## Background
People furnishing small flats want a low three-door sideboard cabinet for tableware and books, at a price well below solid furniture. It is sold flat-packed, put together at home and stood against a wall. The maker is a flat-pack furniture factory. It saws, presses, laminates, machines, sprays and packs wood-based panels, and it has regular suppliers of solid timber, glass, mouldings, castings, wire, sheet and tube work, coatings and catalogue fittings.

## Goals
- Every storage level takes upright A4 books (297 mm high, 210 mm deep), and every compartment passes a 240 mm dinner plate.
- Each level carries 10 kg and the top 20 kg, all at once, with the doors still closing freely.
- Each door opens to at least a right angle, in any order.
- Cabinet and doors have a wood look on every face and edge that shows.
- A vacuum cleaner's head reaches underneath: 80 mm clear height.

## Constraints
- Volume: 20,000 a year.
- Factory cost: about €45, packed.
- Size with the doors shut, handles included: at most 1,000 mm wide and 420 mm deep; height 700 to 900 mm.
- Mass: at most 32 kg, so that two people can move it.
- Dragging it sideways puts up to 250 N on the feet at either end.
- An open door may be pushed against its stop with 250 N at the handle.
- Once fixed to the wall, the empty cabinet must not tip when a 25 kg child hangs on the edge of an open door. Buyers use their own 5 mm wall screws.
- Home assembly needs hand tools only, apart from drilling the wall.
- Use: dry, heated rooms.

# The design

### What the loads add up to
Six storage levels at 100 N and a top at 200 N make 800 N, and the cabinet itself weighs about 275 N. Two load cases are harder than this dead load: the child on an open door, and the push against a door's stop.

Two levels of A4 books need 594 mm. With three boards and the gap below, that fits under 900 mm. A third level does not, since 891 mm of books alone nearly fills the height. So each bay gets one shelf at mid height. In a case 700 mm high on 100 mm legs, this leaves 327 mm above and below the shelf.

The front shelf supports start 10 mm behind the shelf's front edge. If they started 23 mm behind it, about 50 N on the very edge would tip an empty shelf, which could drop crockery on someone. At 10 mm it takes 8.6 N × 146 / 10 = 126 N, more than the shelf's full load.

### Board that meets both cost and mass
Solid wood gives the look but not the price. I use MDF with a printed wood decor and band the edges that show with 0.5 mm PVC. The boards are 15 mm thick. They and the 3 mm back come to about 0.0364 m³, or 25.5 kg at 700 kg/m³. Metal and fittings add about 2.4 kg, which makes 28 kg. Boards of 18 mm would add about 5 kg and exceed the 32 kg limit.

### Three equal doors and one kind of hinge
The doors are 297 mm wide with 3 mm gaps. Centring the dividers behind the gaps would make the bays more even, but the middle door would need half-overlay hinges beside the full-overlay ones on the sides. Instead the middle door covers both dividers. All six hinges then have the same 13.5 mm overlay, which saves cost and prevents mix-ups in the box. The price is a middle bay of 270 mm between outer bays of 285 mm.

The left door hinges on its left, the other two on their right. An open middle door therefore stands beside the sweep of the right one. With 105° hinges it would reach about 6 mm into that sweep. With 95° hinges the right door passes it by 2.6 mm.

The hinges are bought 35 mm cup hinges that close themselves. Their arms slide onto plates, and they adjust by 2 mm in height and depth. Clear stick-on buffers hold each shut door 3 mm off the case.

### Carrying the middle without a centre foot
The dividers stand on the free span between the legs. Each brings down about 165 N: 50 N from each of two shelves and 65 N from the top. Over an 800 mm span, the 322 × 15 mm bottom alone would sag about 13 mm from these two loads, taking 2,500 N/mm² for MDF. A centre foot would cure that, but it adds a third leg to pay for and rocks on an uneven floor.

So the back does the work. It is one 3 mm sheet in 6 mm deep grooves in the top, bottom and sides, with three screws into each divider. Once the 1 mm of play below it is taken up, it stiffens top and bottom as a web. It also keeps the case square.

### Joints a buyer can close by hand
Two glued 6 × 30 mm beech dowels locate each end of each upright. At the top, eight 15 mm cams pull on bolts screwed into the underside, so nothing shows on the top. Cams at the bottom would work too, but the underside is out of sight. Eight 4 × 40 mm screws do that job for less.

### Sled legs
Each leg is a runner and two posts of 40 × 10 × 1 mm steel tube, mitred and welded, with a 3 mm tab on each post. Four separate posts would save the runners, but would resist front-to-back pushes singly and in their thin direction. The runner joins each pair into a frame.

The 250 N from dragging acts 100 mm below the board, which gives 12.5 N·m a tab. The worst direction is inward. The tab then bears on its inner end, 35 mm beyond its two screws, and each screw pulls with about 180 N. Through the screw holes the tab has a section modulus of 70.5 mm³, so the stress is 177 N/mm² against a yield of 235.

### Holding it to the wall
The legs' front ends stand 8.5 mm behind the case front, and an open door's edge is 311 mm ahead of them. With all doors open, I estimate the centre of mass 77 mm behind that tipping line. That resists with 21 N·m, so about 70 N on a door's edge tips the free-standing cabinet. Wall fixing is essential.

The child applies 245 N × 311 mm = 76 N·m. The remaining 55 N·m, held 767 mm above the floor, is 72 N. Two brackets of 2 mm galvanised steel sit under the top in the outer bays. Their wall screws pass through holes in the back. Even if one bracket takes all 72 N, its bending stress stays under 80 N/mm².

### Making 20,000 a year
The 15 mm panels go through the beam saw, the edge bander and the router. They are sawn 0.5 mm short for each band. Blind holes in their faces are at most 12 mm deep and leave at least 3 mm of board. Edge holes are drilled in a jig on the board's middle. The router machines the top, sides and doors from their inner face only.

Tubes are cut on a mitre saw, welded in a jig and powder coated afterwards. Tabs are blanked and pierced in a die. Wall brackets come from a progressive die.

Hinges, 96 mm bar handles, cams, bolts, dowels, shelf supports, screws, buffers, pads and band are catalogue items.

### Building it upside down
The factory bands the panels and finishes the legs. The buyer lays the top face down, fits brackets, bolts and dowels, stands the uprights on it and turns the cams. The back slides down the side grooves behind the shallower dividers until it seats in the top, and is screwed on. Bottom and legs follow. The cabinet is stood up, gets its cam covers and shelves, and is screwed to the wall. The doors come last, because an open one could tip it until then.

### Check against the brief
- **Books and plates:** met as drawn, before the door stops take up any room. Books stand in front of the wall brackets, which start 264 mm behind the front. With the doors fully open, the tightest place for a plate is 246 mm, between the middle bay's shelf supports. A 270 mm plate does not fit there.
- **Full load, doors closing freely:** to be tested, since it depends on how well the back works as a web.
- **Door opening:** 95° as drawn, in any order. With the stops to come, the right angle and the doors' clearance past each other are still to be checked.
- **Wood look:** met on the faces and edges that show.
- **Clearance below:** met, 94 mm under the leg screws' heads, 97 mm under the tabs and 100 mm elsewhere.
- **Size:** met, 900 mm wide, 375 mm deep over the handles and 800 mm high.
- **Mass:** met by calculation, 28 kg.
- **Cost:** not costed, so the €45 is not shown. Parts, door stops and packaging must be priced before release. The printed board, single hinge type, bottom screws and two legs help to keep the cost down.
- **Dragging:** met by calculation for the tabs; the screws' hold in the board, at 180 N each, is to be tested. A 250 N kick on one end of a runner could load the near tab alone. It would then bend, at about 355 N/mm². The tabs, still 3 mm in the model, must go to 4 mm before release. That brings it down to about 200 N/mm², with 360 N on each screw to be tested too.
- **Push on an open door:** not met, by this sum. The hinge plate bears 26 mm ahead of its screws, so 250 N × 282 / 26 = 2,700 N falls on four screws. That is 680 N each on 11 mm of thread, which holds only about 660 N in MDF, at roughly 60 N per mm. The cup screws in the door have a shorter lever and may be loaded harder still. Each door needs a stop of its own that spares the hinge screws and still lets it open to at least 90°. Its fixings have to be worked out and tested; it adds cost and must leave room for plates.
- **Child on a door:** tipping is met by calculation once the cabinet is fixed. The hinges under that weight are to be tested.
- **Hand tools:** met, since all wood screws have pilot holes.
- **Dry, heated rooms:** met, since plain MDF is made for dry use and all steel is coated or plated.

One more weak point remains. The cam bolts have only 11 mm of thread in the top, all that a 15 mm board takes, so their pull-out needs a test.

The model that follows doesn't have the door stops or the 4 mm tabs yet. Both must be in it before release.

design.py (build123d, millimetres) builds the pieces and their assembly, and ends with product, the parts list, where each made piece names the folder of its shop programs. Its other words: bodies: what moves as one, the first standing still; joins: how the copies of a body hold; joints: a tree, each at 0 in the pose drawn; holds_by: the pair that keeps a setting, or hand, or load; stops: copies that meet at the end of a range; order: each copy with the way it comes from, and how far; show: about six seconds of the product at work; carries: the load of its use; yearly: how many are made in a year; spec: the ratings, loads, sizes and flows of such a product; turn: leaves its place by turning.

FILE: design.py
import math

from build123d import *


# Carcass
WIDTH, DEPTH, HEIGHT = 900, 340, 800
LEG_H = 100
T = 15
DOOR_GAP = 3  # between shut doors
STANDOFF = 3  # shut door to carcass
CASE_D = DEPTH - T - STANDOFF
CASE_H = HEIGHT - LEG_H
MID_Z = LEG_H + CASE_H / 2
UPRIGHT_H = CASE_H - 2 * T
DOOR_W, DOOR_H = WIDTH / 3 - DOOR_GAP, CASE_H - DOOR_GAP
SIDE_X = WIDTH / 2 - T  # inner face of a side
DIVIDER_X = WIDTH / 6 - T  # inner face of a divider: the middle door covers both dividers
UPRIGHT_X = [-SIDE_X - T / 2, -DIVIDER_X - T / 2, DIVIDER_X + T / 2, SIDE_X + T / 2]
BAYS = [(-SIDE_X, -DIVIDER_X - T), (-DIVIDER_X, DIVIDER_X), (DIVIDER_X + T, SIDE_X)]
BORE_DEPTH = 12  # leaves 3 mm of board

# Back
BACK_T, BACK_RECESS = 3, 6
GROOVE_W, GROOVE_DEPTH, BACK_PLAY = 3.6, 6, 1
BACK_Y = CASE_D - BACK_RECESS - BACK_T  # its front face
GROOVE_Y = BACK_Y + BACK_T / 2
GROOVE_L = 2 * (SIDE_X + GROOVE_DEPTH)
BACK_W, BACK_H = GROOVE_L - BACK_PLAY, UPRIGHT_H + 2 * GROOVE_DEPTH - BACK_PLAY
BACK_Z = MID_Z + BACK_PLAY / 2  # it is screwed on upside down, seated in the top's groove
BACK_SCREW_Z = [-260, 0, 260]  # from mid height
BACK_HOLES = [(x, z + MID_Z - BACK_Z) for z in BACK_SCREW_Z for x in UPRIGHT_X[1:3]]

# Carcass joints: glued dowels locate, cams draw the top down, screws draw the bottom up
DOWEL_Y, JOINT_Y = [40, 274], [72, 242]  # a dowel 32 from each cam or screw
DOWEL_D, DOWEL_L, DOWEL_IN_FACE, DOWEL_EDGE_DEPTH = 6, 30, 11, 20  # glued; the holes leave 1 mm at each end
CAM_D, CAM_H, CAM_EDGE, CAM_PLAY, CAM_TURN = 15, 11.5, 34, 0.2, 85  # standard 15 mm cam; it bites at this turn and has more in reserve
BOLT_PILOT, BOLT_BORE, BOLT_THREAD_D, BOLT_THREAD_L, BOLT_OUT = 5, 8, 6.2, 11, 32.4  # standard 34 mm cam bolt
COVER_D, COVER_T = 20, 0.3  # decor sticker over each cam
SCREW_D, PILOT_D, CLEAR_D, SINK_D = 4, 2.8, 4.5, 8  # for 4 mm screws
HINGE_SCREW_L, BOTTOM_SCREW_L, BOTTOM_PILOT_DEPTH = 14, 40, 27
SHORT_SCREW_L, BACK_SCREW_L, BACK_PILOT_DEPTH = 13, 25, 24
PILOT_DEPTH = 11.5
DOWEL_HOLES = [(x, y) for x in UPRIGHT_X for y in DOWEL_Y]
JOINT_HOLES = [(x, y) for x in UPRIGHT_X for y in JOINT_Y]

# Shelves
SHELF_PLAY = 1
SHELF_D = BACK_Y - SHELF_PLAY
OUTER_SHELF_W, MIDDLE_SHELF_W = (right - left - SHELF_PLAY for left, right in BAYS[:2])
PEG_D, PEG_L, PEG_DEPTH, LEDGE_UP = 5, 7, 9, 3  # standard 5 mm shelf support
PEG_FRONT, PEG_REAR = 15, 28  # the front ledges start 10 behind the edge, so that a full load there doesn't tip an empty shelf
PEG_Y = [PEG_FRONT, SHELF_D - PEG_REAR]
LUG_D, LUG_H, LUG_OUT, LUG_HOLE_D, LUG_HOLE_DEPTH = 3.5, 4, 9, 5, 6  # lugs keep the shelf from sliding out and the pegs in their holes
PEG_DROP = T / 2 + LEDGE_UP

# Edge bands on all edges that show; the panels are sawn smaller by them
BAND_T, BAND_R = 0.5, 0.4  # trimmed flush and eased
TOP_CUT, DOOR_CUT = (WIDTH - 2 * BAND_T, CASE_D - BAND_T), (DOOR_H - 2 * BAND_T, DOOR_W - 2 * BAND_T)
SIDE_CUT, DIVIDER_CUT = (UPRIGHT_H, CASE_D - BAND_T), (UPRIGHT_H, BACK_Y - BAND_T)
OUTER_SHELF_CUT, MIDDLE_SHELF_CUT = (OUTER_SHELF_W, SHELF_D - BAND_T), (MIDDLE_SHELF_W, SHELF_D - BAND_T)
BAND_L = {"Front band": WIDTH, "End band": TOP_CUT[1], "Upright band": UPRIGHT_H, "Outer shelf band": OUTER_SHELF_W,
          "Middle shelf band": MIDDLE_SHELF_W, "Door side band": DOOR_H, "Door end band": DOOR_CUT[1]}

# Hinges: standard 35 mm cup with 48/6 screws; plate screws 32 apart, 37 behind the front
HINGE_Z = [-252, 252]  # from mid height
CUP_D, CUP_H, CUP_RIM, CUP_PLAY, CUP_WALL = 35, 11.5, 4, 0.2, 0.5
CUP_Y = CUP_RIM + CUP_D / 2  # from the door's edge
HOLLOW_R = (CUP_D - CUP_PLAY) / 2 - CUP_WALL
CUP_SCREWS = [(-24, 6), (24, 6)]
PLATE_SLOTS, PLATE_SPARES = [(-16, 37), (16, 37)], [(-16, 21), (16, 21)]  # screws in the slots only, which set the door's height
LEAF_T, ARM_W, ARM_H, ARM_END, LINK_W = 3, 16, 12, 64, 6
SEAT_W, SEAT_H, ADJUST = 12, 8, 2  # the arm slides on the plate's seat; height and depth shift 2 each way
CLAMP_Y, CLAMP_Z, CLAMP_SCREW_L = 55, 10, 8
PIVOT_IN, PIVOT_DEEP = 6.5, 9.4
PIVOT_Y, PIVOT_Z = -STANDOFF - PIVOT_DEEP, PIVOT_IN + DOOR_GAP / 2 - T  # from the upright's front and face
POSE, FULL_OPEN = 90, 95  # 95 degree hinges keep the open middle door out of the right door's sweep
CUP_BORES = [(z, CUP_Y) for z in HINGE_Z]
CUP_PILOTS = [(z + u, CUP_Y + v) for z in HINGE_Z for u, v in CUP_SCREWS]
PLATE_PILOTS = [(z + u, y) for z in HINGE_Z for u, y in PLATE_SLOTS]
BUFFER_D, BUFFER_EDGE = 10, 15  # clear stick-on buffers fill the stand-off and land on top and bottom

# Handles: stock T-bar pulls in one piece, standard 96 mm centres, M4
BAR_L, BAR_W, POST_W, POST_H = 150, 12, 10, 23
HANDLE_PITCH, HANDLE_EDGE = 96, 32
HANDLE_POSTS = [-HANDLE_PITCH / 2, HANDLE_PITCH / 2]
HANDLE_DROP = 12  # all three sit a little below mid height, so the doors are handed
HANDLE_SCREW_L, HANDLE_THREAD_L = 25, 12

# Legs
LEG_L, LEG_INSET = 305, 10
TUBE_W, TUBE_H, TUBE_R = 40, 10, 1.5
TUBE_WALL = 1
PAD_W, PAD_L, PAD_T = 35, 30, 2  # flush with the runner's ends, against tipping with the doors open
TAB_L, TAB_W, TAB_T, TAB_R, WELD_LAND = 96, 56, 3, 3, 3  # sized for 250 N sideways on one leg
TAB_HOLES, VENT_D = [(38, 12), (38, 36)], 4  # from the middle of the post
TAB_CENTRE = ((TAB_L - TUBE_W) / 2 - WELD_LAND, (TAB_W - TUBE_H) / 2 - WELD_LAND)
LEG_X = WIDTH / 2 - LEG_INSET - TUBE_W / 2
POST_Y = (LEG_L - TUBE_H) / 2  # from the middle of the leg
LEG_POST_L = LEG_H - TAB_T - PAD_T
CORNERS = [(-1, -1), (-1, 1), (1, -1), (1, 1)]
LEG_PILOTS = [(i * (LEG_X - u), CASE_D / 2 + j * (POST_Y - v)) for i, j in CORNERS for u, v in TAB_HOLES]

# Anti-tip brackets under the top of the outer bays, screwed to the wall from inside, through the back;
# the buyer chooses screws and plugs to suit the wall
BRACKET_W, BRACKET_L, BRACKET_H, BRACKET_T, BRACKET_R, BRACKET_CORNER = 30, 48, 32, 2, 3, 3
BRACKET_HOLES = [(0, -16), (0, -38)]  # from its rear face
WALL_DROP, WALL_SLOT_W, WALL_SLOT_L, WALL_HOLE_D = 18, 5.5, 4, 10  # for a 5 mm screw
BRACKETS = [(sum(bay) / 2, BACK_Y - 0.5) for bay in BAYS[::2]]  # just clear of the back
BRACKET_PILOTS = [(x + u, y + v) for x, y in BRACKETS for u, v in BRACKET_HOLES]
WALL_HOLES = [(x, HEIGHT - T - WALL_DROP - BACK_Z) for x, y in BRACKETS]

UP = (Align.CENTER, Align.CENTER, Align.MIN)
DOWN = (Align.CENTER, Align.CENTER, Align.MAX)
BOARD = (Align.CENTER, Align.MIN, Align.MAX)  # bored face on z = 0, front or hinge edge on y = 0


def face(x, way):
    """Mid height on the front edge of an upright's face that looks along way * X."""
    return Plane((x, 0, MID_Z), x_dir=(0, 0, -way), z_dir=(way, 0, 0)).location


def sawn(cut):
    """A panel as it leaves the saw, set back by the band on its front or hinge edge."""
    with BuildPart() as board, Locations((0, BAND_T)):
        Box(*cut, T, align=BOARD)
    return board.part


def make_top():
    with BuildPart() as top:
        add(sawn(TOP_CUT))
        with BuildSketch(), Locations((0, GROOVE_Y)):
            SlotCenterToCenter(GROOVE_L, GROOVE_W)
        extrude(amount=-GROOVE_DEPTH, mode=Mode.SUBTRACT)
        with Locations(*DOWEL_HOLES):
            Hole(DOWEL_D / 2, BORE_DEPTH)
        with Locations(*JOINT_HOLES):
            Hole(BOLT_PILOT / 2, BORE_DEPTH)
        with Locations(*BRACKET_PILOTS):
            Hole(PILOT_D / 2, PILOT_DEPTH)
    return top.part


def make_bottom():
    with BuildPart() as bottom:
        add(sawn(TOP_CUT))
        with BuildSketch(), Locations((0, GROOVE_Y)):
            SlotCenterToCenter(GROOVE_L, GROOVE_W)
        extrude(amount=-GROOVE_DEPTH, mode=Mode.SUBTRACT)
        with Locations(*DOWEL_HOLES):
            Hole(DOWEL_D / 2, BORE_DEPTH)
        with Locations(*[Location((x, y, -T), (180, 0, 0)) for x, y in JOINT_HOLES]):
            CounterSinkHole(CLEAR_D / 2, SINK_D / 2, counter_sink_angle=90)
        with Locations(*[(x, y, -T) for x, y in LEG_PILOTS]):
            Hole(PILOT_D / 2, PILOT_DEPTH)
    return bottom.part


def cam_bores(up):
    return [(up * (UPRIGHT_H / 2 - CAM_EDGE), y) for y in JOINT_Y]


def peg_holes(up):
    return [(-up * PEG_DROP, y) for y in PEG_Y]


def end_holes(up):
    """End, places, diameter and depth of the holes in an upright's ends."""
    return [(up, DOWEL_Y, DOWEL_D, DOWEL_EDGE_DEPTH), (-up, DOWEL_Y, DOWEL_D, DOWEL_EDGE_DEPTH),
            (up, JOINT_Y, BOLT_BORE, CAM_EDGE), (-up, JOINT_Y, PILOT_D, BOTTOM_PILOT_DEPTH)]


def upright(cut, up, peg_depth):
    """What sides and dividers share; up * x points to the top."""
    with BuildPart() as board:
        add(sawn(cut))
        with Locations(*cam_bores(up)):
            Hole(CAM_D / 2, BORE_DEPTH)
        with Locations(*peg_holes(up)):
            Hole(PEG_D / 2, peg_depth)
        for end, places, d, deep in end_holes(up):
            with Locations(*[Location((end * UPRIGHT_H / 2, y, -T / 2), (0, 90, 0)) for y in places]):
                Hole(d / 2, deep)
    return board.part


def side(up):
    with BuildPart() as board:
        add(upright(SIDE_CUT, up, PEG_DEPTH))
        with Locations((0, GROOVE_Y)):
            Box(UPRIGHT_H, GROOVE_W, GROOVE_DEPTH, align=DOWN, mode=Mode.SUBTRACT)
        with Locations(*PLATE_PILOTS):
            Hole(PILOT_D / 2, PILOT_DEPTH)
    return board.part


def make_left_side():
    return side(-1)


def make_right_side():
    return side(1)


def make_left_divider():
    with BuildPart() as divider:
        add(upright(DIVIDER_CUT, -1, T))
        with Locations(*[Location((z, BACK_Y, -T / 2), (90, 0, 0)) for z in BACK_SCREW_Z]):
            Hole(PILOT_D / 2, BACK_PILOT_DEPTH)
    return divider.part


def make_right_divider():
    with BuildPart() as divider:
        add(make_left_divider())
        with Locations(*[(x, y, -T) for x, y in PLATE_PILOTS]):  # for the middle door
            Hole(PILOT_D / 2, PILOT_DEPTH)
    return divider.part


def lug_holes(width):
    return [(end * ((width + SHELF_PLAY) / 2 - LUG_OUT), y) for end in (-1, 1) for y in PEG_Y]


def shelf(cut):
    with BuildPart() as board:
        add(sawn(cut))
        with Locations(*lug_holes(cut[0])):
            Hole(LUG_HOLE_D / 2, LUG_HOLE_DEPTH)
    return board.part


def make_outer_shelf():
    return shelf(OUTER_SHELF_CUT)


def make_middle_shelf():
    return shelf(MIDDLE_SHELF_CUT)


def make_back():
    with BuildPart() as back:
        Box(BACK_W, BACK_H, BACK_T, align=DOWN)
        with Locations(*BACK_HOLES):
            Hole(CLEAR_D / 2)
        with Locations(*WALL_HOLES):
            Hole(WALL_HOLE_D / 2)
    return back.part


def handle_holes(up):
    return [(x - up * HANDLE_DROP, DOOR_W - HANDLE_EDGE) for x in HANDLE_POSTS]


def door(up):
    with BuildPart() as board:
        add(sawn(DOOR_CUT))
        with Locations(*CUP_BORES):
            Hole(CUP_D / 2, BORE_DEPTH)
        with Locations(*CUP_PILOTS):
            Hole(PILOT_D / 2, PILOT_DEPTH)
        with Locations(*handle_holes(up)):
            Hole(CLEAR_D / 2)
    return board.part


def make_left_hand_door():
    return door(1)


def make_right_hand_door():
    return door(-1)


def make_leg_runner():
    with BuildPart() as runner:
        with BuildSketch():
            RectangleRounded(TUBE_W, TUBE_H, TUBE_R)
            RectangleRounded(TUBE_W - 2 * TUBE_WALL, TUBE_H - 2 * TUBE_WALL, TUBE_R - TUBE_WALL, mode=Mode.SUBTRACT)
        extrude(amount=LEG_L / 2, both=True)
        for end in (-1, 1):
            split(bisect_by=Plane((0, 0, end * POST_Y), z_dir=(0, -1, -end)))
    return runner.part


def make_leg_post():
    with BuildPart() as post:
        with BuildSketch(Plane.XY.offset(-TUBE_H / 2)):
            RectangleRounded(TUBE_W, TUBE_H, TUBE_R)
            RectangleRounded(TUBE_W - 2 * TUBE_WALL, TUBE_H - 2 * TUBE_WALL, TUBE_R - TUBE_WALL, mode=Mode.SUBTRACT)
        extrude(amount=LEG_POST_L)
        split(bisect_by=Plane((0, 0, 0), z_dir=(0, -1, 1)))
    return post.part


def make_leg_tab():
    with BuildPart() as tab:
        with BuildSketch():
            with Locations(TAB_CENTRE):
                RectangleRounded(TAB_L, TAB_W, TAB_R)
            with Locations(*TAB_HOLES):
                Circle(CLEAR_D / 2, mode=Mode.SUBTRACT)
            Circle(VENT_D / 2, mode=Mode.SUBTRACT)  # vents the welded tubes
        extrude(amount=TAB_T / 2, both=True)
    return tab.part


def make_wall_bracket():
    with BuildPart() as bracket:
        with BuildSketch(Plane.YZ):
            Polygon((0, 0), (0, BRACKET_H), (-BRACKET_T, BRACKET_H), (-BRACKET_T, BRACKET_T), (-BRACKET_L, BRACKET_T), (-BRACKET_L, 0), align=None)
            fillet(vertices().sort_by_distance((-BRACKET_T, BRACKET_T))[0], BRACKET_R)
            fillet(vertices().sort_by_distance((0, 0))[0], BRACKET_R + BRACKET_T)
        extrude(amount=BRACKET_W / 2, both=True)
        chamfer(edges().filter_by(Axis.Z).group_by(Axis.Y)[0] + edges().filter_by(Axis.Y).group_by(Axis.Z)[-1], BRACKET_CORNER)
        with Locations(*BRACKET_HOLES):
            Hole(CLEAR_D / 2)
        with BuildSketch(Plane.XZ), Locations((0, WALL_DROP)):
            SlotCenterToCenter(WALL_SLOT_L, WALL_SLOT_W, rotation=90)
        extrude(amount=BRACKET_T, mode=Mode.SUBTRACT)
    return bracket.part


# Bought fittings; the hinge's spring and four-bar links are left undrawn
def make_hinge_plate():
    with BuildPart() as plate:
        with BuildSketch(), Locations((0, 27)):
            RectangleRounded(55, 32, 2)
        extrude(amount=LEAF_T)
        with Locations((0, 38)):  # seat for the arm
            Box(SEAT_W, 48, SEAT_H, align=UP)
        with Locations((0, CLAMP_Y, SEAT_H)):
            Hole(SCREW_D / 2)
        with BuildSketch(), Locations(*PLATE_SLOTS):
            SlotCenterToCenter(2 * ADJUST, CLEAR_D)
        extrude(amount=LEAF_T, mode=Mode.SUBTRACT)
        with BuildSketch(Plane.XY.offset(LEAF_T)), Locations(*PLATE_SLOTS):
            SlotCenterToCenter(2 * ADJUST, SINK_D)
        extrude(amount=-2, taper=45, mode=Mode.SUBTRACT)
        with Locations(*PLATE_SPARES):
            Hole(CLEAR_D / 2)
    return plate.part


def make_hinge_arm():
    neck, nose = PIVOT_Z + 11, PIVOT_Y - 1.5  # the neck passes just over the open door's edge
    rim, over = math.sqrt(HOLLOW_R**2 - (LINK_W / 2) ** 2) + PIVOT_IN - CUP_Y, math.radians(FULL_OPEN - 90)
    heel = PIVOT_Y + rim * math.cos(over) - PIVOT_DEEP * math.sin(over)  # the link's face that meets the cup's rim, fully open
    with BuildPart() as arm:
        with BuildSketch(Plane.YZ):
            Polygon((nose, neck), (ARM_END, neck), (ARM_END, CLAMP_Z), (CLAMP_Y - 7, CLAMP_Z), (CLAMP_Y - 11, ARM_H), (nose, ARM_H), align=None)
            fillet(vertices().group_by(Axis.Y)[-1].sort_by(Axis.X)[0], 6)
        extrude(amount=ARM_W / 2, both=True)
        with Locations((0, ARM_END)):  # channel over the seat
            Box(SEAT_W + 0.2, 54, SEAT_H, align=(Align.CENTER, Align.MAX, Align.MIN), mode=Mode.SUBTRACT)
        with BuildSketch():  # fork for the clamp screw
            SlotCenterPoint((0, ARM_END), (0, CLAMP_Y - ADJUST), CLEAR_D)
        extrude(amount=ARM_H, mode=Mode.SUBTRACT)
        with BuildSketch(Plane.YZ):  # link into the cup
            with Locations((nose, PIVOT_Z)):
                Rectangle(heel - nose, 12, align=Align.MIN)
            with Locations((PIVOT_Y, PIVOT_Z)):
                Circle(1.5)
                Circle(0.78, mode=Mode.SUBTRACT)
        extrude(amount=LINK_W / 2, both=True)
        with Locations((0, 26, ARM_H)):  # screw that shifts the door sideways
            Cylinder(3.5, 3)
            with Locations((0, 0, 1.5)):
                Box(4.5, 1, 2, mode=Mode.SUBTRACT)
                Box(1, 4.5, 2, mode=Mode.SUBTRACT)
    return arm.part


def make_hinge_cup():
    with BuildPart() as cup:
        Cylinder(HOLLOW_R + CUP_WALL, CUP_H, align=DOWN)
        with BuildSketch():  # flange
            Polygon((-17, -7), (17, -7), (30, 0), (30, 18.5), (-30, 18.5), (-30, 0), align=None)
            fillet(vertices(), 3)
        extrude(amount=LEAF_T)
        with BuildSketch(Plane.XY.offset(LEAF_T)):  # hollow for the arm; two cheeks hold the pin
            with Locations((0, 3)):
                Rectangle(26, 30)
            Rectangle(LINK_W + 0.2, CUP_D)
            Circle(HOLLOW_R, mode=Mode.INTERSECT)
        extrude(amount=CUP_WALL - CUP_H - LEAF_T, mode=Mode.SUBTRACT)
        with Locations((0, PIVOT_IN - CUP_Y, -PIVOT_DEEP)):
            Cylinder(0.75, 2 * LINK_W, rotation=(0, 90, 0))
        with Locations(*[(x, y, LEAF_T) for x, y in CUP_SCREWS]):
            CounterSinkHole(CLEAR_D / 2, SINK_D / 2, counter_sink_angle=90)
    return cup.part


def make_handle():
    with BuildPart() as handle:
        Box(BAR_L, BAR_W, BAR_W, align=DOWN)
        fillet(edges(), 0.5)
        with GridLocations(HANDLE_PITCH, 0, 2, 1):
            Box(POST_W, POST_W, POST_H, align=UP)
            with Locations((0, 0, POST_H)):
                Hole(SCREW_D / 2, HANDLE_THREAD_L)
    return handle.part


def make_cam():
    with BuildPart() as cam:
        Cylinder((CAM_D - CAM_PLAY) / 2, CAM_H, align=DOWN)
        with Locations((1.1, 0, -3)):  # off-centre track that draws the bolt's head in
            Cylinder(5, CAM_H, align=DOWN, mode=Mode.SUBTRACT)
        with BuildSketch(Plane.XZ), Locations((CAM_D / 2, -T / 2)):  # slot for the bolt's neck
            Rectangle(10, 4.6)
        revolve(axis=Axis.Z, revolution_arc=200, mode=Mode.SUBTRACT)
        with Locations((CAM_D / 2, 0, -3.8)):  # mouth
            Box(CAM_D, 7.4, CAM_H, align=DOWN, mode=Mode.SUBTRACT)
        Box(7.5, 1.3, 4.4, mode=Mode.SUBTRACT)
        Box(1.3, 7.5, 4.4, mode=Mode.SUBTRACT)
    return cam.part


def make_cam_bolt():
    under = BOLT_OUT - 2.5  # the face that the cam pulls on
    with BuildPart() as bolt:
        with BuildSketch(Plane.XZ):  # collar, shank, neck, head
            Polygon((0, 0), (3.75, 0), (3.75, 1.5), (3, 1.5), (3, under - 5), (2, under - 4), (2, under), (3.4, under + 0.5),
                    (3.4, BOLT_OUT - 0.8), (2.6, BOLT_OUT), (0, BOLT_OUT), align=None)
        revolve(axis=Axis.Z)
        Cylinder(BOLT_THREAD_D / 2, BOLT_THREAD_L, align=DOWN)
        with Locations((0, 0, BOLT_OUT)):  # cross recess
            Box(4, 1, 3.6, mode=Mode.SUBTRACT)
            Box(1, 4, 3.6, mode=Mode.SUBTRACT)
    return bolt.part


def make_dowel():
    with BuildPart() as dowel:
        Cylinder(DOWEL_D / 2, DOWEL_L)
        chamfer(edges().filter_by(GeomType.CIRCLE), 1)
        with PolarLocations(DOWEL_D / 2, 12, start_angle=15):  # glue flutes
            Cylinder(0.4, DOWEL_L, mode=Mode.SUBTRACT)
    return dowel.part


def make_shelf_support():
    with BuildPart() as support:
        with BuildSketch(Plane.YZ), Locations((LEDGE_UP, 0)):  # ledge on its bracket
            Polygon((0, 0), (0, 12), (-2, 12), (-2 * LEDGE_UP, 2), (-2 * LEDGE_UP, 0), align=None)
        extrude(amount=5, both=True)
        Cylinder(PEG_D / 2, PEG_L, align=DOWN)
        with Locations((0, LEDGE_UP, LUG_OUT)):
            Cylinder(LUG_D / 2, LUG_H, rotation=(-90, 0, 0), align=UP)
    return support.part


def make_cam_cover():
    with BuildPart() as cover:
        Cylinder(COVER_D / 2, COVER_T, align=UP)
    return cover.part


def make_floor_pad():
    with BuildPart() as pad:
        Box(PAD_W, PAD_L, PAD_T, align=UP)
    return pad.part


def make_buffer():
    with BuildPart() as buffer:
        Cone(0.42 * BUFFER_D, BUFFER_D / 2, STANDOFF, align=DOWN)
    return buffer.part

def make_band(length):
    with BuildPart() as band:
        Box(length, BAND_T, T, align=BOARD)
        fillet(edges().filter_by(Axis.X).group_by(Axis.Y)[0], BAND_R)
    return band.part

def make_screw(d, length, sunk=False, point=0):
    """Cross-recessed screw, countersunk or with a pan head."""
    head = [(d / 2, -d / 2), (d, 0), (0, 0)] if sunk else [(d / 2, 0), (d, 0), (d, 0.4 * d), (0.6 * d, 0.8 * d), (0, 0.8 * d)]
    tip = [(0.2, -length), (d / 2, point - length)] if point else [(d / 2, -length)]
    with BuildPart() as part:
        with BuildSketch(Plane.XZ):
            Polygon((0, -length), *tip, *head, align=None)
        revolve(axis=Axis.Z)
        with Locations((0, 0, head[-1][1])):
            Box(d, d / 4, 0.8 * d, mode=Mode.SUBTRACT)
            Box(d / 4, d, 0.8 * d, mode=Mode.SUBTRACT)
    return part.part


CAM_FACES = [(-SIDE_X, 1), (-DIVIDER_X, 1), (DIVIDER_X + T, 1), (SIDE_X, -1)]
HINGE_FACES = [(-SIDE_X, 1), (DIVIDER_X, -1), (SIDE_X, -1)]
CAMS = [((x, y, HEIGHT - T - CAM_EDGE), (way, 0, 0)) for x, way in CAM_FACES for y in JOINT_Y]
PEGS = [((x, y, MID_Z - PEG_DROP), (way, 0, 0)) for bay in BAYS for x, way in zip(bay, (1, -1)) for y in PEG_Y]

if __name__ == "__main__":
    flip = Rot(0, 180, 0)
    on_bottom, under_top = Pos(0, 0, LEG_H + T), Pos(0, 0, HEIGHT - T) * flip
    behind = Plane((0, BACK_Y + BACK_T, BACK_Z), x_dir=(-1, 0, 0), z_dir=(0, 1, 0)).location
    jambs = [face(*f) for f in HINGE_FACES]
    doors = [j * Pos(0, PIVOT_Y, PIVOT_Z) * Rot(POSE - 90, 0, 180) * Pos(0, -PIVOT_IN, PIVOT_DEEP) for j in jambs]
    posts = [[d * Pos(*p) for p in handle_holes(way)] for d, (x, way) in zip(doors, HINGE_FACES)]
    door_ends = [d * Pos(end * DOOR_H / 2, DOOR_W / 2) * Rot(0, 0, end * 90) for d, (x, way) in zip(doors, HINGE_FACES) for end in (-way, way)]
    shelves = [Pos(sum(bay) / 2, 0, MID_Z - T / 2) * flip for bay in BAYS]
    cams = [Plane(at, x_dir=(0, 0, 1), z_dir=way).location for at, way in CAMS]
    legs = [Pos(i * LEG_X, CASE_D / 2, PAD_T + TUBE_H / 2) for i in (-1, 1)]
    tabs = [Plane((i * LEG_X, CASE_D / 2 + j * POST_Y, LEG_H - TAB_T / 2), x_dir=(-i, 0, 0), z_dir=(0, 0, i * j)).location for i, j in CORNERS]

    right_hand_door, outer_shelf, handle = make_right_hand_door(), make_outer_shelf(), make_handle()
    runner, leg_post, tab, bracket = make_leg_runner(), make_leg_post(), make_leg_tab(), make_wall_bracket()
    plate, arm, cup, cam, bolt = make_hinge_plate(), make_hinge_arm(), make_hinge_cup(), make_cam(), make_cam_bolt()
    dowel, support, cover, pad, buffer = make_dowel(), make_shelf_support(), make_cam_cover(), make_floor_pad(), make_buffer()
    band = {name: make_band(length) for name, length in BAND_L.items()}
    hinge_screw, bottom_screw = (make_screw(SCREW_D, length, sunk=True, point=4.8) for length in (HINGE_SCREW_L, BOTTOM_SCREW_L))
    short_screw, back_screw = (make_screw(SCREW_D, length, point=3) for length in (SHORT_SCREW_L, BACK_SCREW_L))
    handle_screw, clamp_screw = (make_screw(SCREW_D, length) for length in (HANDLE_SCREW_L, CLAMP_SCREW_L))

    assembly = Compound(children=[
        under_top * make_top(),  # Top-1
        on_bottom * make_bottom(),  # Bottom-1
        face(*CAM_FACES[0]) * make_left_side(),  # Left side-1
        face(*CAM_FACES[1]) * make_left_divider(),  # Left divider-1
        face(*CAM_FACES[2]) * make_right_divider(),  # Right divider-1
        face(*CAM_FACES[3]) * make_right_side(),  # Right side-1
        behind * make_back(),  # Back-1
        *[place * outer_shelf for place in shelves[::2]],  # Outer shelf
        shelves[1] * make_middle_shelf(),  # Middle shelf-1
        doors[0] * make_left_hand_door(),  # Left hand door-1
        *[d * right_hand_door for d in doors[1:]],  # Right hand door
        *[Pos(0, 0, z) * band["Front band"] for z in (HEIGHT, LEG_H + T)],  # Front band
        *[Pos(end * WIDTH / 2, (CASE_D + BAND_T) / 2, z) * Rot(0, 0, end * 90) * band["End band"] for z in (HEIGHT, LEG_H + T) for end in (-1, 1)],  # End band
        *[face(*f) * band["Upright band"] for f in CAM_FACES],  # Upright band
        *[place * band["Outer shelf band"] for place in shelves[::2]],  # Outer shelf band
        shelves[1] * band["Middle shelf band"],  # Middle shelf band-1
        *[d * edge * band["Door side band"] for d in doors for edge in (Pos(), Pos(0, DOOR_W) * Rot(0, 0, 180))],  # Door side band
        *[place * band["Door end band"] for place in door_ends],  # Door end band
        *[d * Pos(end * (CASE_H - T) / 2, DOOR_W - BUFFER_EDGE) * flip * buffer for d, (x, way) in zip(doors, HINGE_FACES) for end in (way, -way)],  # Door buffer
        *[pair[0] * Pos(HANDLE_PITCH / 2, 0, -T - POST_H) * handle for pair in posts],  # Handle
        *[place * handle_screw for pair in posts for place in pair],  # Handle screw
        *[j * Pos(z, 0, 0) * plate for j in jambs for z in HINGE_Z],  # Hinge plate
        *[j * Pos(z, 0, 0) * arm for j in jambs for z in HINGE_Z],  # Hinge arm
        *[j * Pos(z, CLAMP_Y, CLAMP_Z) * clamp_screw for j in jambs for z in HINGE_Z],  # Arm screw
        *[d * Pos(-z, CUP_Y, 0) * cup for d in doors for z in HINGE_Z],  # Hinge cup
        *[d * Pos(x, y, LEAF_T) * hinge_screw for d in doors for x, y in CUP_PILOTS],  # Cup screw
        *[j * Pos(x, y, LEAF_T) * hinge_screw for j in jambs for x, y in PLATE_PILOTS],  # Plate screw
        *[leg * Rot(90, 0, 0) * runner for leg in legs],  # Leg runner
        *[leg * Rot(0, 0, turn) * Pos(0, -POST_Y, 0) * leg_post for leg in legs for turn in (0, 180)],  # Leg post
        *[place * tab for place in tabs],  # Leg tab
        *[Pos(i * LEG_X, (CASE_D + j * (LEG_L - PAD_L)) / 2, 0) * pad for i, j in CORNERS],  # Floor pad
        *[Pos(x, y, LEG_H - TAB_T) * flip * short_screw for x, y in LEG_PILOTS],  # Leg screw
        *[Pos(x, y, HEIGHT - T + DOWEL_IN_FACE - DOWEL_L / 2) * dowel for x, y in DOWEL_HOLES],  # Dowel
        *[Pos(x, y, LEG_H + T - DOWEL_IN_FACE + DOWEL_L / 2) * dowel for x, y in DOWEL_HOLES],  # Dowel
        *[Pos(x, y, HEIGHT - T) * flip * bolt for x, y in JOINT_HOLES],  # Cam bolt
        *[place * Rot(0, 0, -CAM_TURN) * cam for place in cams],  # Cam
        *[place * cover for place in cams],  # Cam cover
        *[Pos(x, y, LEG_H) * flip * bottom_screw for x, y in JOINT_HOLES],  # Bottom screw
        *[Plane(at, x_dir=(0, way[0], 0), z_dir=way).location * support for at, way in PEGS],  # Shelf support
        *[behind * Pos(*p) * back_screw for p in BACK_HOLES],  # Back screw
        *[under_top * Pos(*p) * bracket for p in BRACKETS],  # Wall bracket
        *[under_top * Pos(x, y, BRACKET_T) * short_screw for x, y in BRACKET_PILOTS],  # Bracket screw
    ])


def copies(name, count, group=0):
    """Names of one group of so many copies."""
    return [f"{name}-{group * count + k + 1}" for k in range(count)]


def put(names, way, travel):
    return {"put": names, "from": way, "travel": travel}


def banded(board):
    return [{"put": [board]}, *[put([name], way, 10) for name, way in BANDS[board]]]


def panel_steps(board, step):
    """Band a panel aside, then put it in."""
    return [{"group": "banded " + board, "steps": banded(board)}, {**step, "put": ["@banded " + board]}]


def pan_screw(length):
    return {"bought": f"pan-head chipboard screw {SCREW_D} x {length}, cross recess", "material": "zinc steel", "finish": "zinc steel",
            "threads": [{"male": True, "d": SCREW_D, "pitch": -1.8, "from": [0, 0, 0], "to": [0, 0, -length]}]}


def leg_steps(n):
    return [{"group": f"leg {n + 1}", "steps": [
        {"put": copies("Leg runner", 1, n)},
        put(copies("Leg post", 2, n), ABOVE, 30),
        put(copies("Leg tab", 2, n), ABOVE, 20),
        put(copies("Floor pad", 2, n), BELOW, 20)]},
        put([f"@leg {n + 1}"], BELOW, 30),
        put(copies("Leg screw", 4, n), BELOW, 20)]


def door_steps(n):
    inside, outside = [HINGE_FACES[n][1], 0, 0], [-HINGE_FACES[n][1], 0, 0]
    return [{"group": DOORS[n], "steps": [
        *banded(DOOR_BOARDS[n]),
        *[put(list(pair), inside, 30) for pair in zip(copies("Hinge cup", 2, n), copies("Hinge arm", 2, n))],
        put(copies("Cup screw", 4, n) + copies("Door buffer", 2, n), inside, 20),
        put(copies("Handle", 1, n), outside, 20),
        put(copies("Handle screw", 2, n), inside, 30)]},
        put(copies("Hinge plate", 2, n), inside, 20),
        put(copies("Plate screw", 4, n), inside, 20),
        put(["@" + DOORS[n]], FRONT, 90),
        put(copies("Arm screw", 2, n), inside, 20)]


ABOVE, BELOW, FRONT, REAR, LEFT, RIGHT = [0, 0, 1], [0, 0, -1], [0, -1, 0], [0, 1, 0], [-1, 0, 0], [1, 0, 0]
DOORS = ["left door", "middle door", "right door"]
DOOR_BOARDS = ["Left hand door-1", "Right hand door-1", "Right hand door-2"]
ON_DOOR = [("Door side band", 2), ("Door end band", 2), ("Door buffer", 2), ("Handle", 1), ("Handle screw", 2), ("Hinge cup", 2), ("Cup screw", 4)]
UPRIGHTS = ["Left side-1", "Left divider-1", "Right divider-1", "Right side-1"]
SHELVES = ["Outer shelf-1", "Middle shelf-1", "Outer shelf-2"]
BANDS = {  # each panel's bands, and the edges that they go on
    **{board: list(zip(copies("End band", 2, n) + copies("Front band", 1, n), (LEFT, RIGHT, FRONT))) for n, board in enumerate(["Top-1", "Bottom-1"])},
    **{board: [(f"Upright band-{n + 1}", FRONT)] for n, board in enumerate(UPRIGHTS)},
    **{board: [(board.replace("-", " band-"), FRONT)] for board in SHELVES},
    **{board: list(zip(copies("Door end band", 2, n) + copies("Door side band", 2, n), (BELOW, ABOVE, REAR, FRONT))) for n, board in enumerate(DOOR_BOARDS)}}
NICKELLED = {"material": "mild steel", "finish": "nickel-plated steel"}
HINGE = {"bought": f"concealed cup hinge 35 mm, full overlay 13.5, slide-on, self-closing, {FULL_OPEN} deg", **NICKELLED}
PANELS = ["Top", "Bottom", "Left side", "Right side", "Left divider", "Right divider", "Back", "Outer shelf", "Middle shelf", "Left hand door", "Right hand door"]
MADE = [("MDF", "teak", PANELS),
        ("mild steel S235", "black paint", ["Leg runner", "Leg post", "Leg tab"]),  # matt powder coat
        ("galvanised steel DX51D", "zinc steel", ["Wall bracket"])]

product = {
    "name": "Three-door sideboard",
    "yearly": 20000,
    "pieces": {
        **{name: {"folder": name.lower().replace(" ", "_"), "material": material, "finish": finish} for material, finish, names in MADE for name in names},
        **{name: {"bought": f"PVC edge band {T} x {BAND_T}, decor, {length:g} off the roll", "material": "PVC", "finish": "teak"} for name, length in BAND_L.items()},
        "Hinge plate": {"bought": "wing mounting plate for slide-on cup hinge, slots 32 apart", **NICKELLED, "grams": 18,
                        "threads": [{"male": False, "d": SCREW_D, "pitch": 0.7, "from": [0, CLAMP_Y, SEAT_H], "to": [0, CLAMP_Y, 0]}]},
        "Hinge arm": {**HINGE, "grams": 30},
        "Hinge cup": {**HINGE, "grams": 19},
        "Handle": {"bought": f"square T-bar cabinet handle {BAR_L}, {HANDLE_PITCH} mm centres, M{SCREW_D}, matt black", "material": "aluminium", "finish": "black paint", "grams": 70,
                   "threads": [{"male": False, "d": SCREW_D, "pitch": 0.7, "from": [x, 0, POST_H], "to": [x, 0, POST_H - HANDLE_THREAD_L]} for x in HANDLE_POSTS]},
        "Cam": {"bought": "cabinet cam fitting 15 x 11.5, board 15, for bolt 34, zinc", "material": "zinc", "finish": "zinc", "grams": 7},
        "Cam bolt": {"bought": "cam connector bolt 34, wood thread, 5 mm hole, for 15 mm cam", "material": "zinc steel", "finish": "zinc steel", "grams": 8.7,
                     "threads": [{"male": True, "d": BOLT_THREAD_D, "pitch": -2.2, "from": [0, 0, 0], "to": [0, 0, -BOLT_THREAD_L]}]},
        "Cam cover": {"bought": "self-adhesive decor cover 20 mm", "material": "PVC", "finish": "teak", "grams": 0.1},  # printed like the panels
        "Dowel": {"bought": "wood dowel 6 x 30, beech, fluted", "material": "beech", "finish": "beech", "grams": 0.56},
        "Shelf support": {"bought": "shelf support with ledge and locating lug, 5 mm pin, 15 kg", "material": "zamak", "finish": "nickel", "grams": 4.7},
        "Floor pad": {"bought": "self-adhesive felt pad 35 x 30 x 2", "material": "felt", "finish": "black felt", "grams": 0.4},
        "Door buffer": {"bought": f"FOOT {BUFFER_D}x{STANDOFF}", "finish": "clear"},
        "Cup screw": {"bought": f"WOOD {SCREW_D}x{HINGE_SCREW_L}"},
        "Plate screw": {"bought": f"WOOD {SCREW_D}x{HINGE_SCREW_L}"},
        "Bottom screw": {"bought": f"WOOD {SCREW_D}x{BOTTOM_SCREW_L}"},
        "Leg screw": pan_screw(SHORT_SCREW_L),
        "Bracket screw": pan_screw(SHORT_SCREW_L),
        "Back screw": pan_screw(BACK_SCREW_L),
        "Arm screw": {"bought": f"ISO7045 M{SCREW_D}x{CLAMP_SCREW_L}"},
        "Handle screw": {"bought": f"ISO7045 M{SCREW_D}x{HANDLE_SCREW_L}"},
    },
    "bodies": {"carcass": ["Bottom-1"],
               **{name: [DOOR_BOARDS[n], *[c for piece, count in ON_DOOR for c in copies(piece, count, n)]] for n, name in enumerate(DOORS)}},
    "joins": [
        *[[f"Leg post-{k + 1}", other, "weld"] for k in range(4) for other in (f"Leg runner-{k // 2 + 1}", f"Leg tab-{k + 1}")],  # MIG; the beads and the dressing of the mitres are left out
        *[[f"Floor pad-{k + 1}", f"Leg runner-{k // 2 + 1}", "glue"] for k in range(4)],  # self-adhesive, after coating
        *[[f"Dowel-{k + 1}", board, "glue"] for k in range(16) for board in (UPRIGHTS[k % 8 // 2], "Top-1" if k < 8 else "Bottom-1")],
        *[[f"Cam cover-{k + 1}", UPRIGHTS[k // 2], "glue"] for k in range(8)],  # self-adhesive
        *[[f"Door buffer-{k + 1}", DOOR_BOARDS[k // 2], "glue"] for k in range(6)],  # self-adhesive
        *[[name, board, "glue"] for board in BANDS for name, way in BANDS[board]],  # hot melt, on the edge bander
        *[[SHELVES[k // 4], f"Shelf support-{k + 1}", "rests"] for k in range(12)],
    ],
    # The hinge's spring pulls the door shut over the last 20 degrees or so; further open, its links' friction holds it
    "joints": [{"name": name, "type": "hinge", "on": "carcass", "moves": name, "at": [x + way * PIVOT_Z, PIVOT_Y, MID_Z], "axis": [0, 0, -way],
                "range": [-POSE, FULL_OPEN - POSE], "holds_by": [f"Hinge cup-{2 * n + 1}", f"Hinge arm-{2 * n + 1}"]}
               for n, (name, (x, way)) in enumerate(zip(DOORS, HINGE_FACES))],
    "stops": [stop for n, name in enumerate(DOORS) for stop in (
        {"joint": name, "at": -POSE, "between": [f"Door buffer-{2 * n + 1}", "Front band-1"]},
        {"joint": name, "at": FULL_OPEN - POSE, "between": [f"Hinge cup-{2 * n + 1}", f"Hinge arm-{2 * n + 1}"]})],
    "order": [  # the carcass is built upside down on its top, and stood up once the legs are on
        *banded("Top-1"),
        put(copies("Wall bracket", 2), BELOW, 20),
        put(copies("Bracket screw", 4) + copies("Cam bolt", 8) + copies("Dowel", 8), BELOW, 20),
        *[step for board in UPRIGHTS for step in panel_steps(board, {"from": BELOW, "travel": 40})],
        *[{**put([f"Cam-{k + 1}"], way, 20), "turn": {"at": at, "axis": way, "angle": CAM_TURN}} for k, (at, way) in enumerate(CAMS)],
        put(["Back-1"], BELOW, HEIGHT),
        put(copies("Back screw", 6), REAR, 40),
        put(copies("Dowel", 8, 1), BELOW, 30),
        *panel_steps("Bottom-1", {"from": BELOW, "travel": 20}),
        put(copies("Bottom screw", 8), BELOW, 50),
        *leg_steps(0), *leg_steps(1),
        *[put(copies("Cam cover", 2, n), [way, 0, 0], 10) for n, (x, way) in enumerate(CAM_FACES)],
        *[put(copies("Shelf support", 2, n), PEGS[2 * n][1], 15) for n in range(6)],
        *[step for board in SHELVES for step in panel_steps(board, {"path": [[0, 0, 10], [0, -DEPTH, 0]]})],
        *door_steps(0), *door_steps(1), *door_steps(2),
    ],
    "show": [*[{"move": {name: -POSE}, "seconds": 0.9} for name in DOORS],
             *[{"move": {name: FULL_OPEN - POSE}, "seconds": 0.9} for name in DOORS],
             {"move": {name: 0 for name in DOORS}, "seconds": 0.6}],
    "carries": [*[{"on": [name], "newtons": 100} for name in SHELVES], {"on": ["Bottom-1"], "newtons": 300}, {"on": ["Top-1"], "newtons": 200}],
    "spec": {"size": [None, None, HEIGHT], "grams": 28000,  # width and depth change with the doors
             "loads": [{"on": "Leg runner-1", "newtons": 250, "way": [1, 0, 0]}, {"on": "Handle-1", "newtons": 250, "way": [-1, 0, 0]},
                       {"on": "Wall bracket-1", "newtons": 200, "way": REAR, "at": [*BRACKETS[0], HEIGHT - T - WALL_DROP]}]},
}
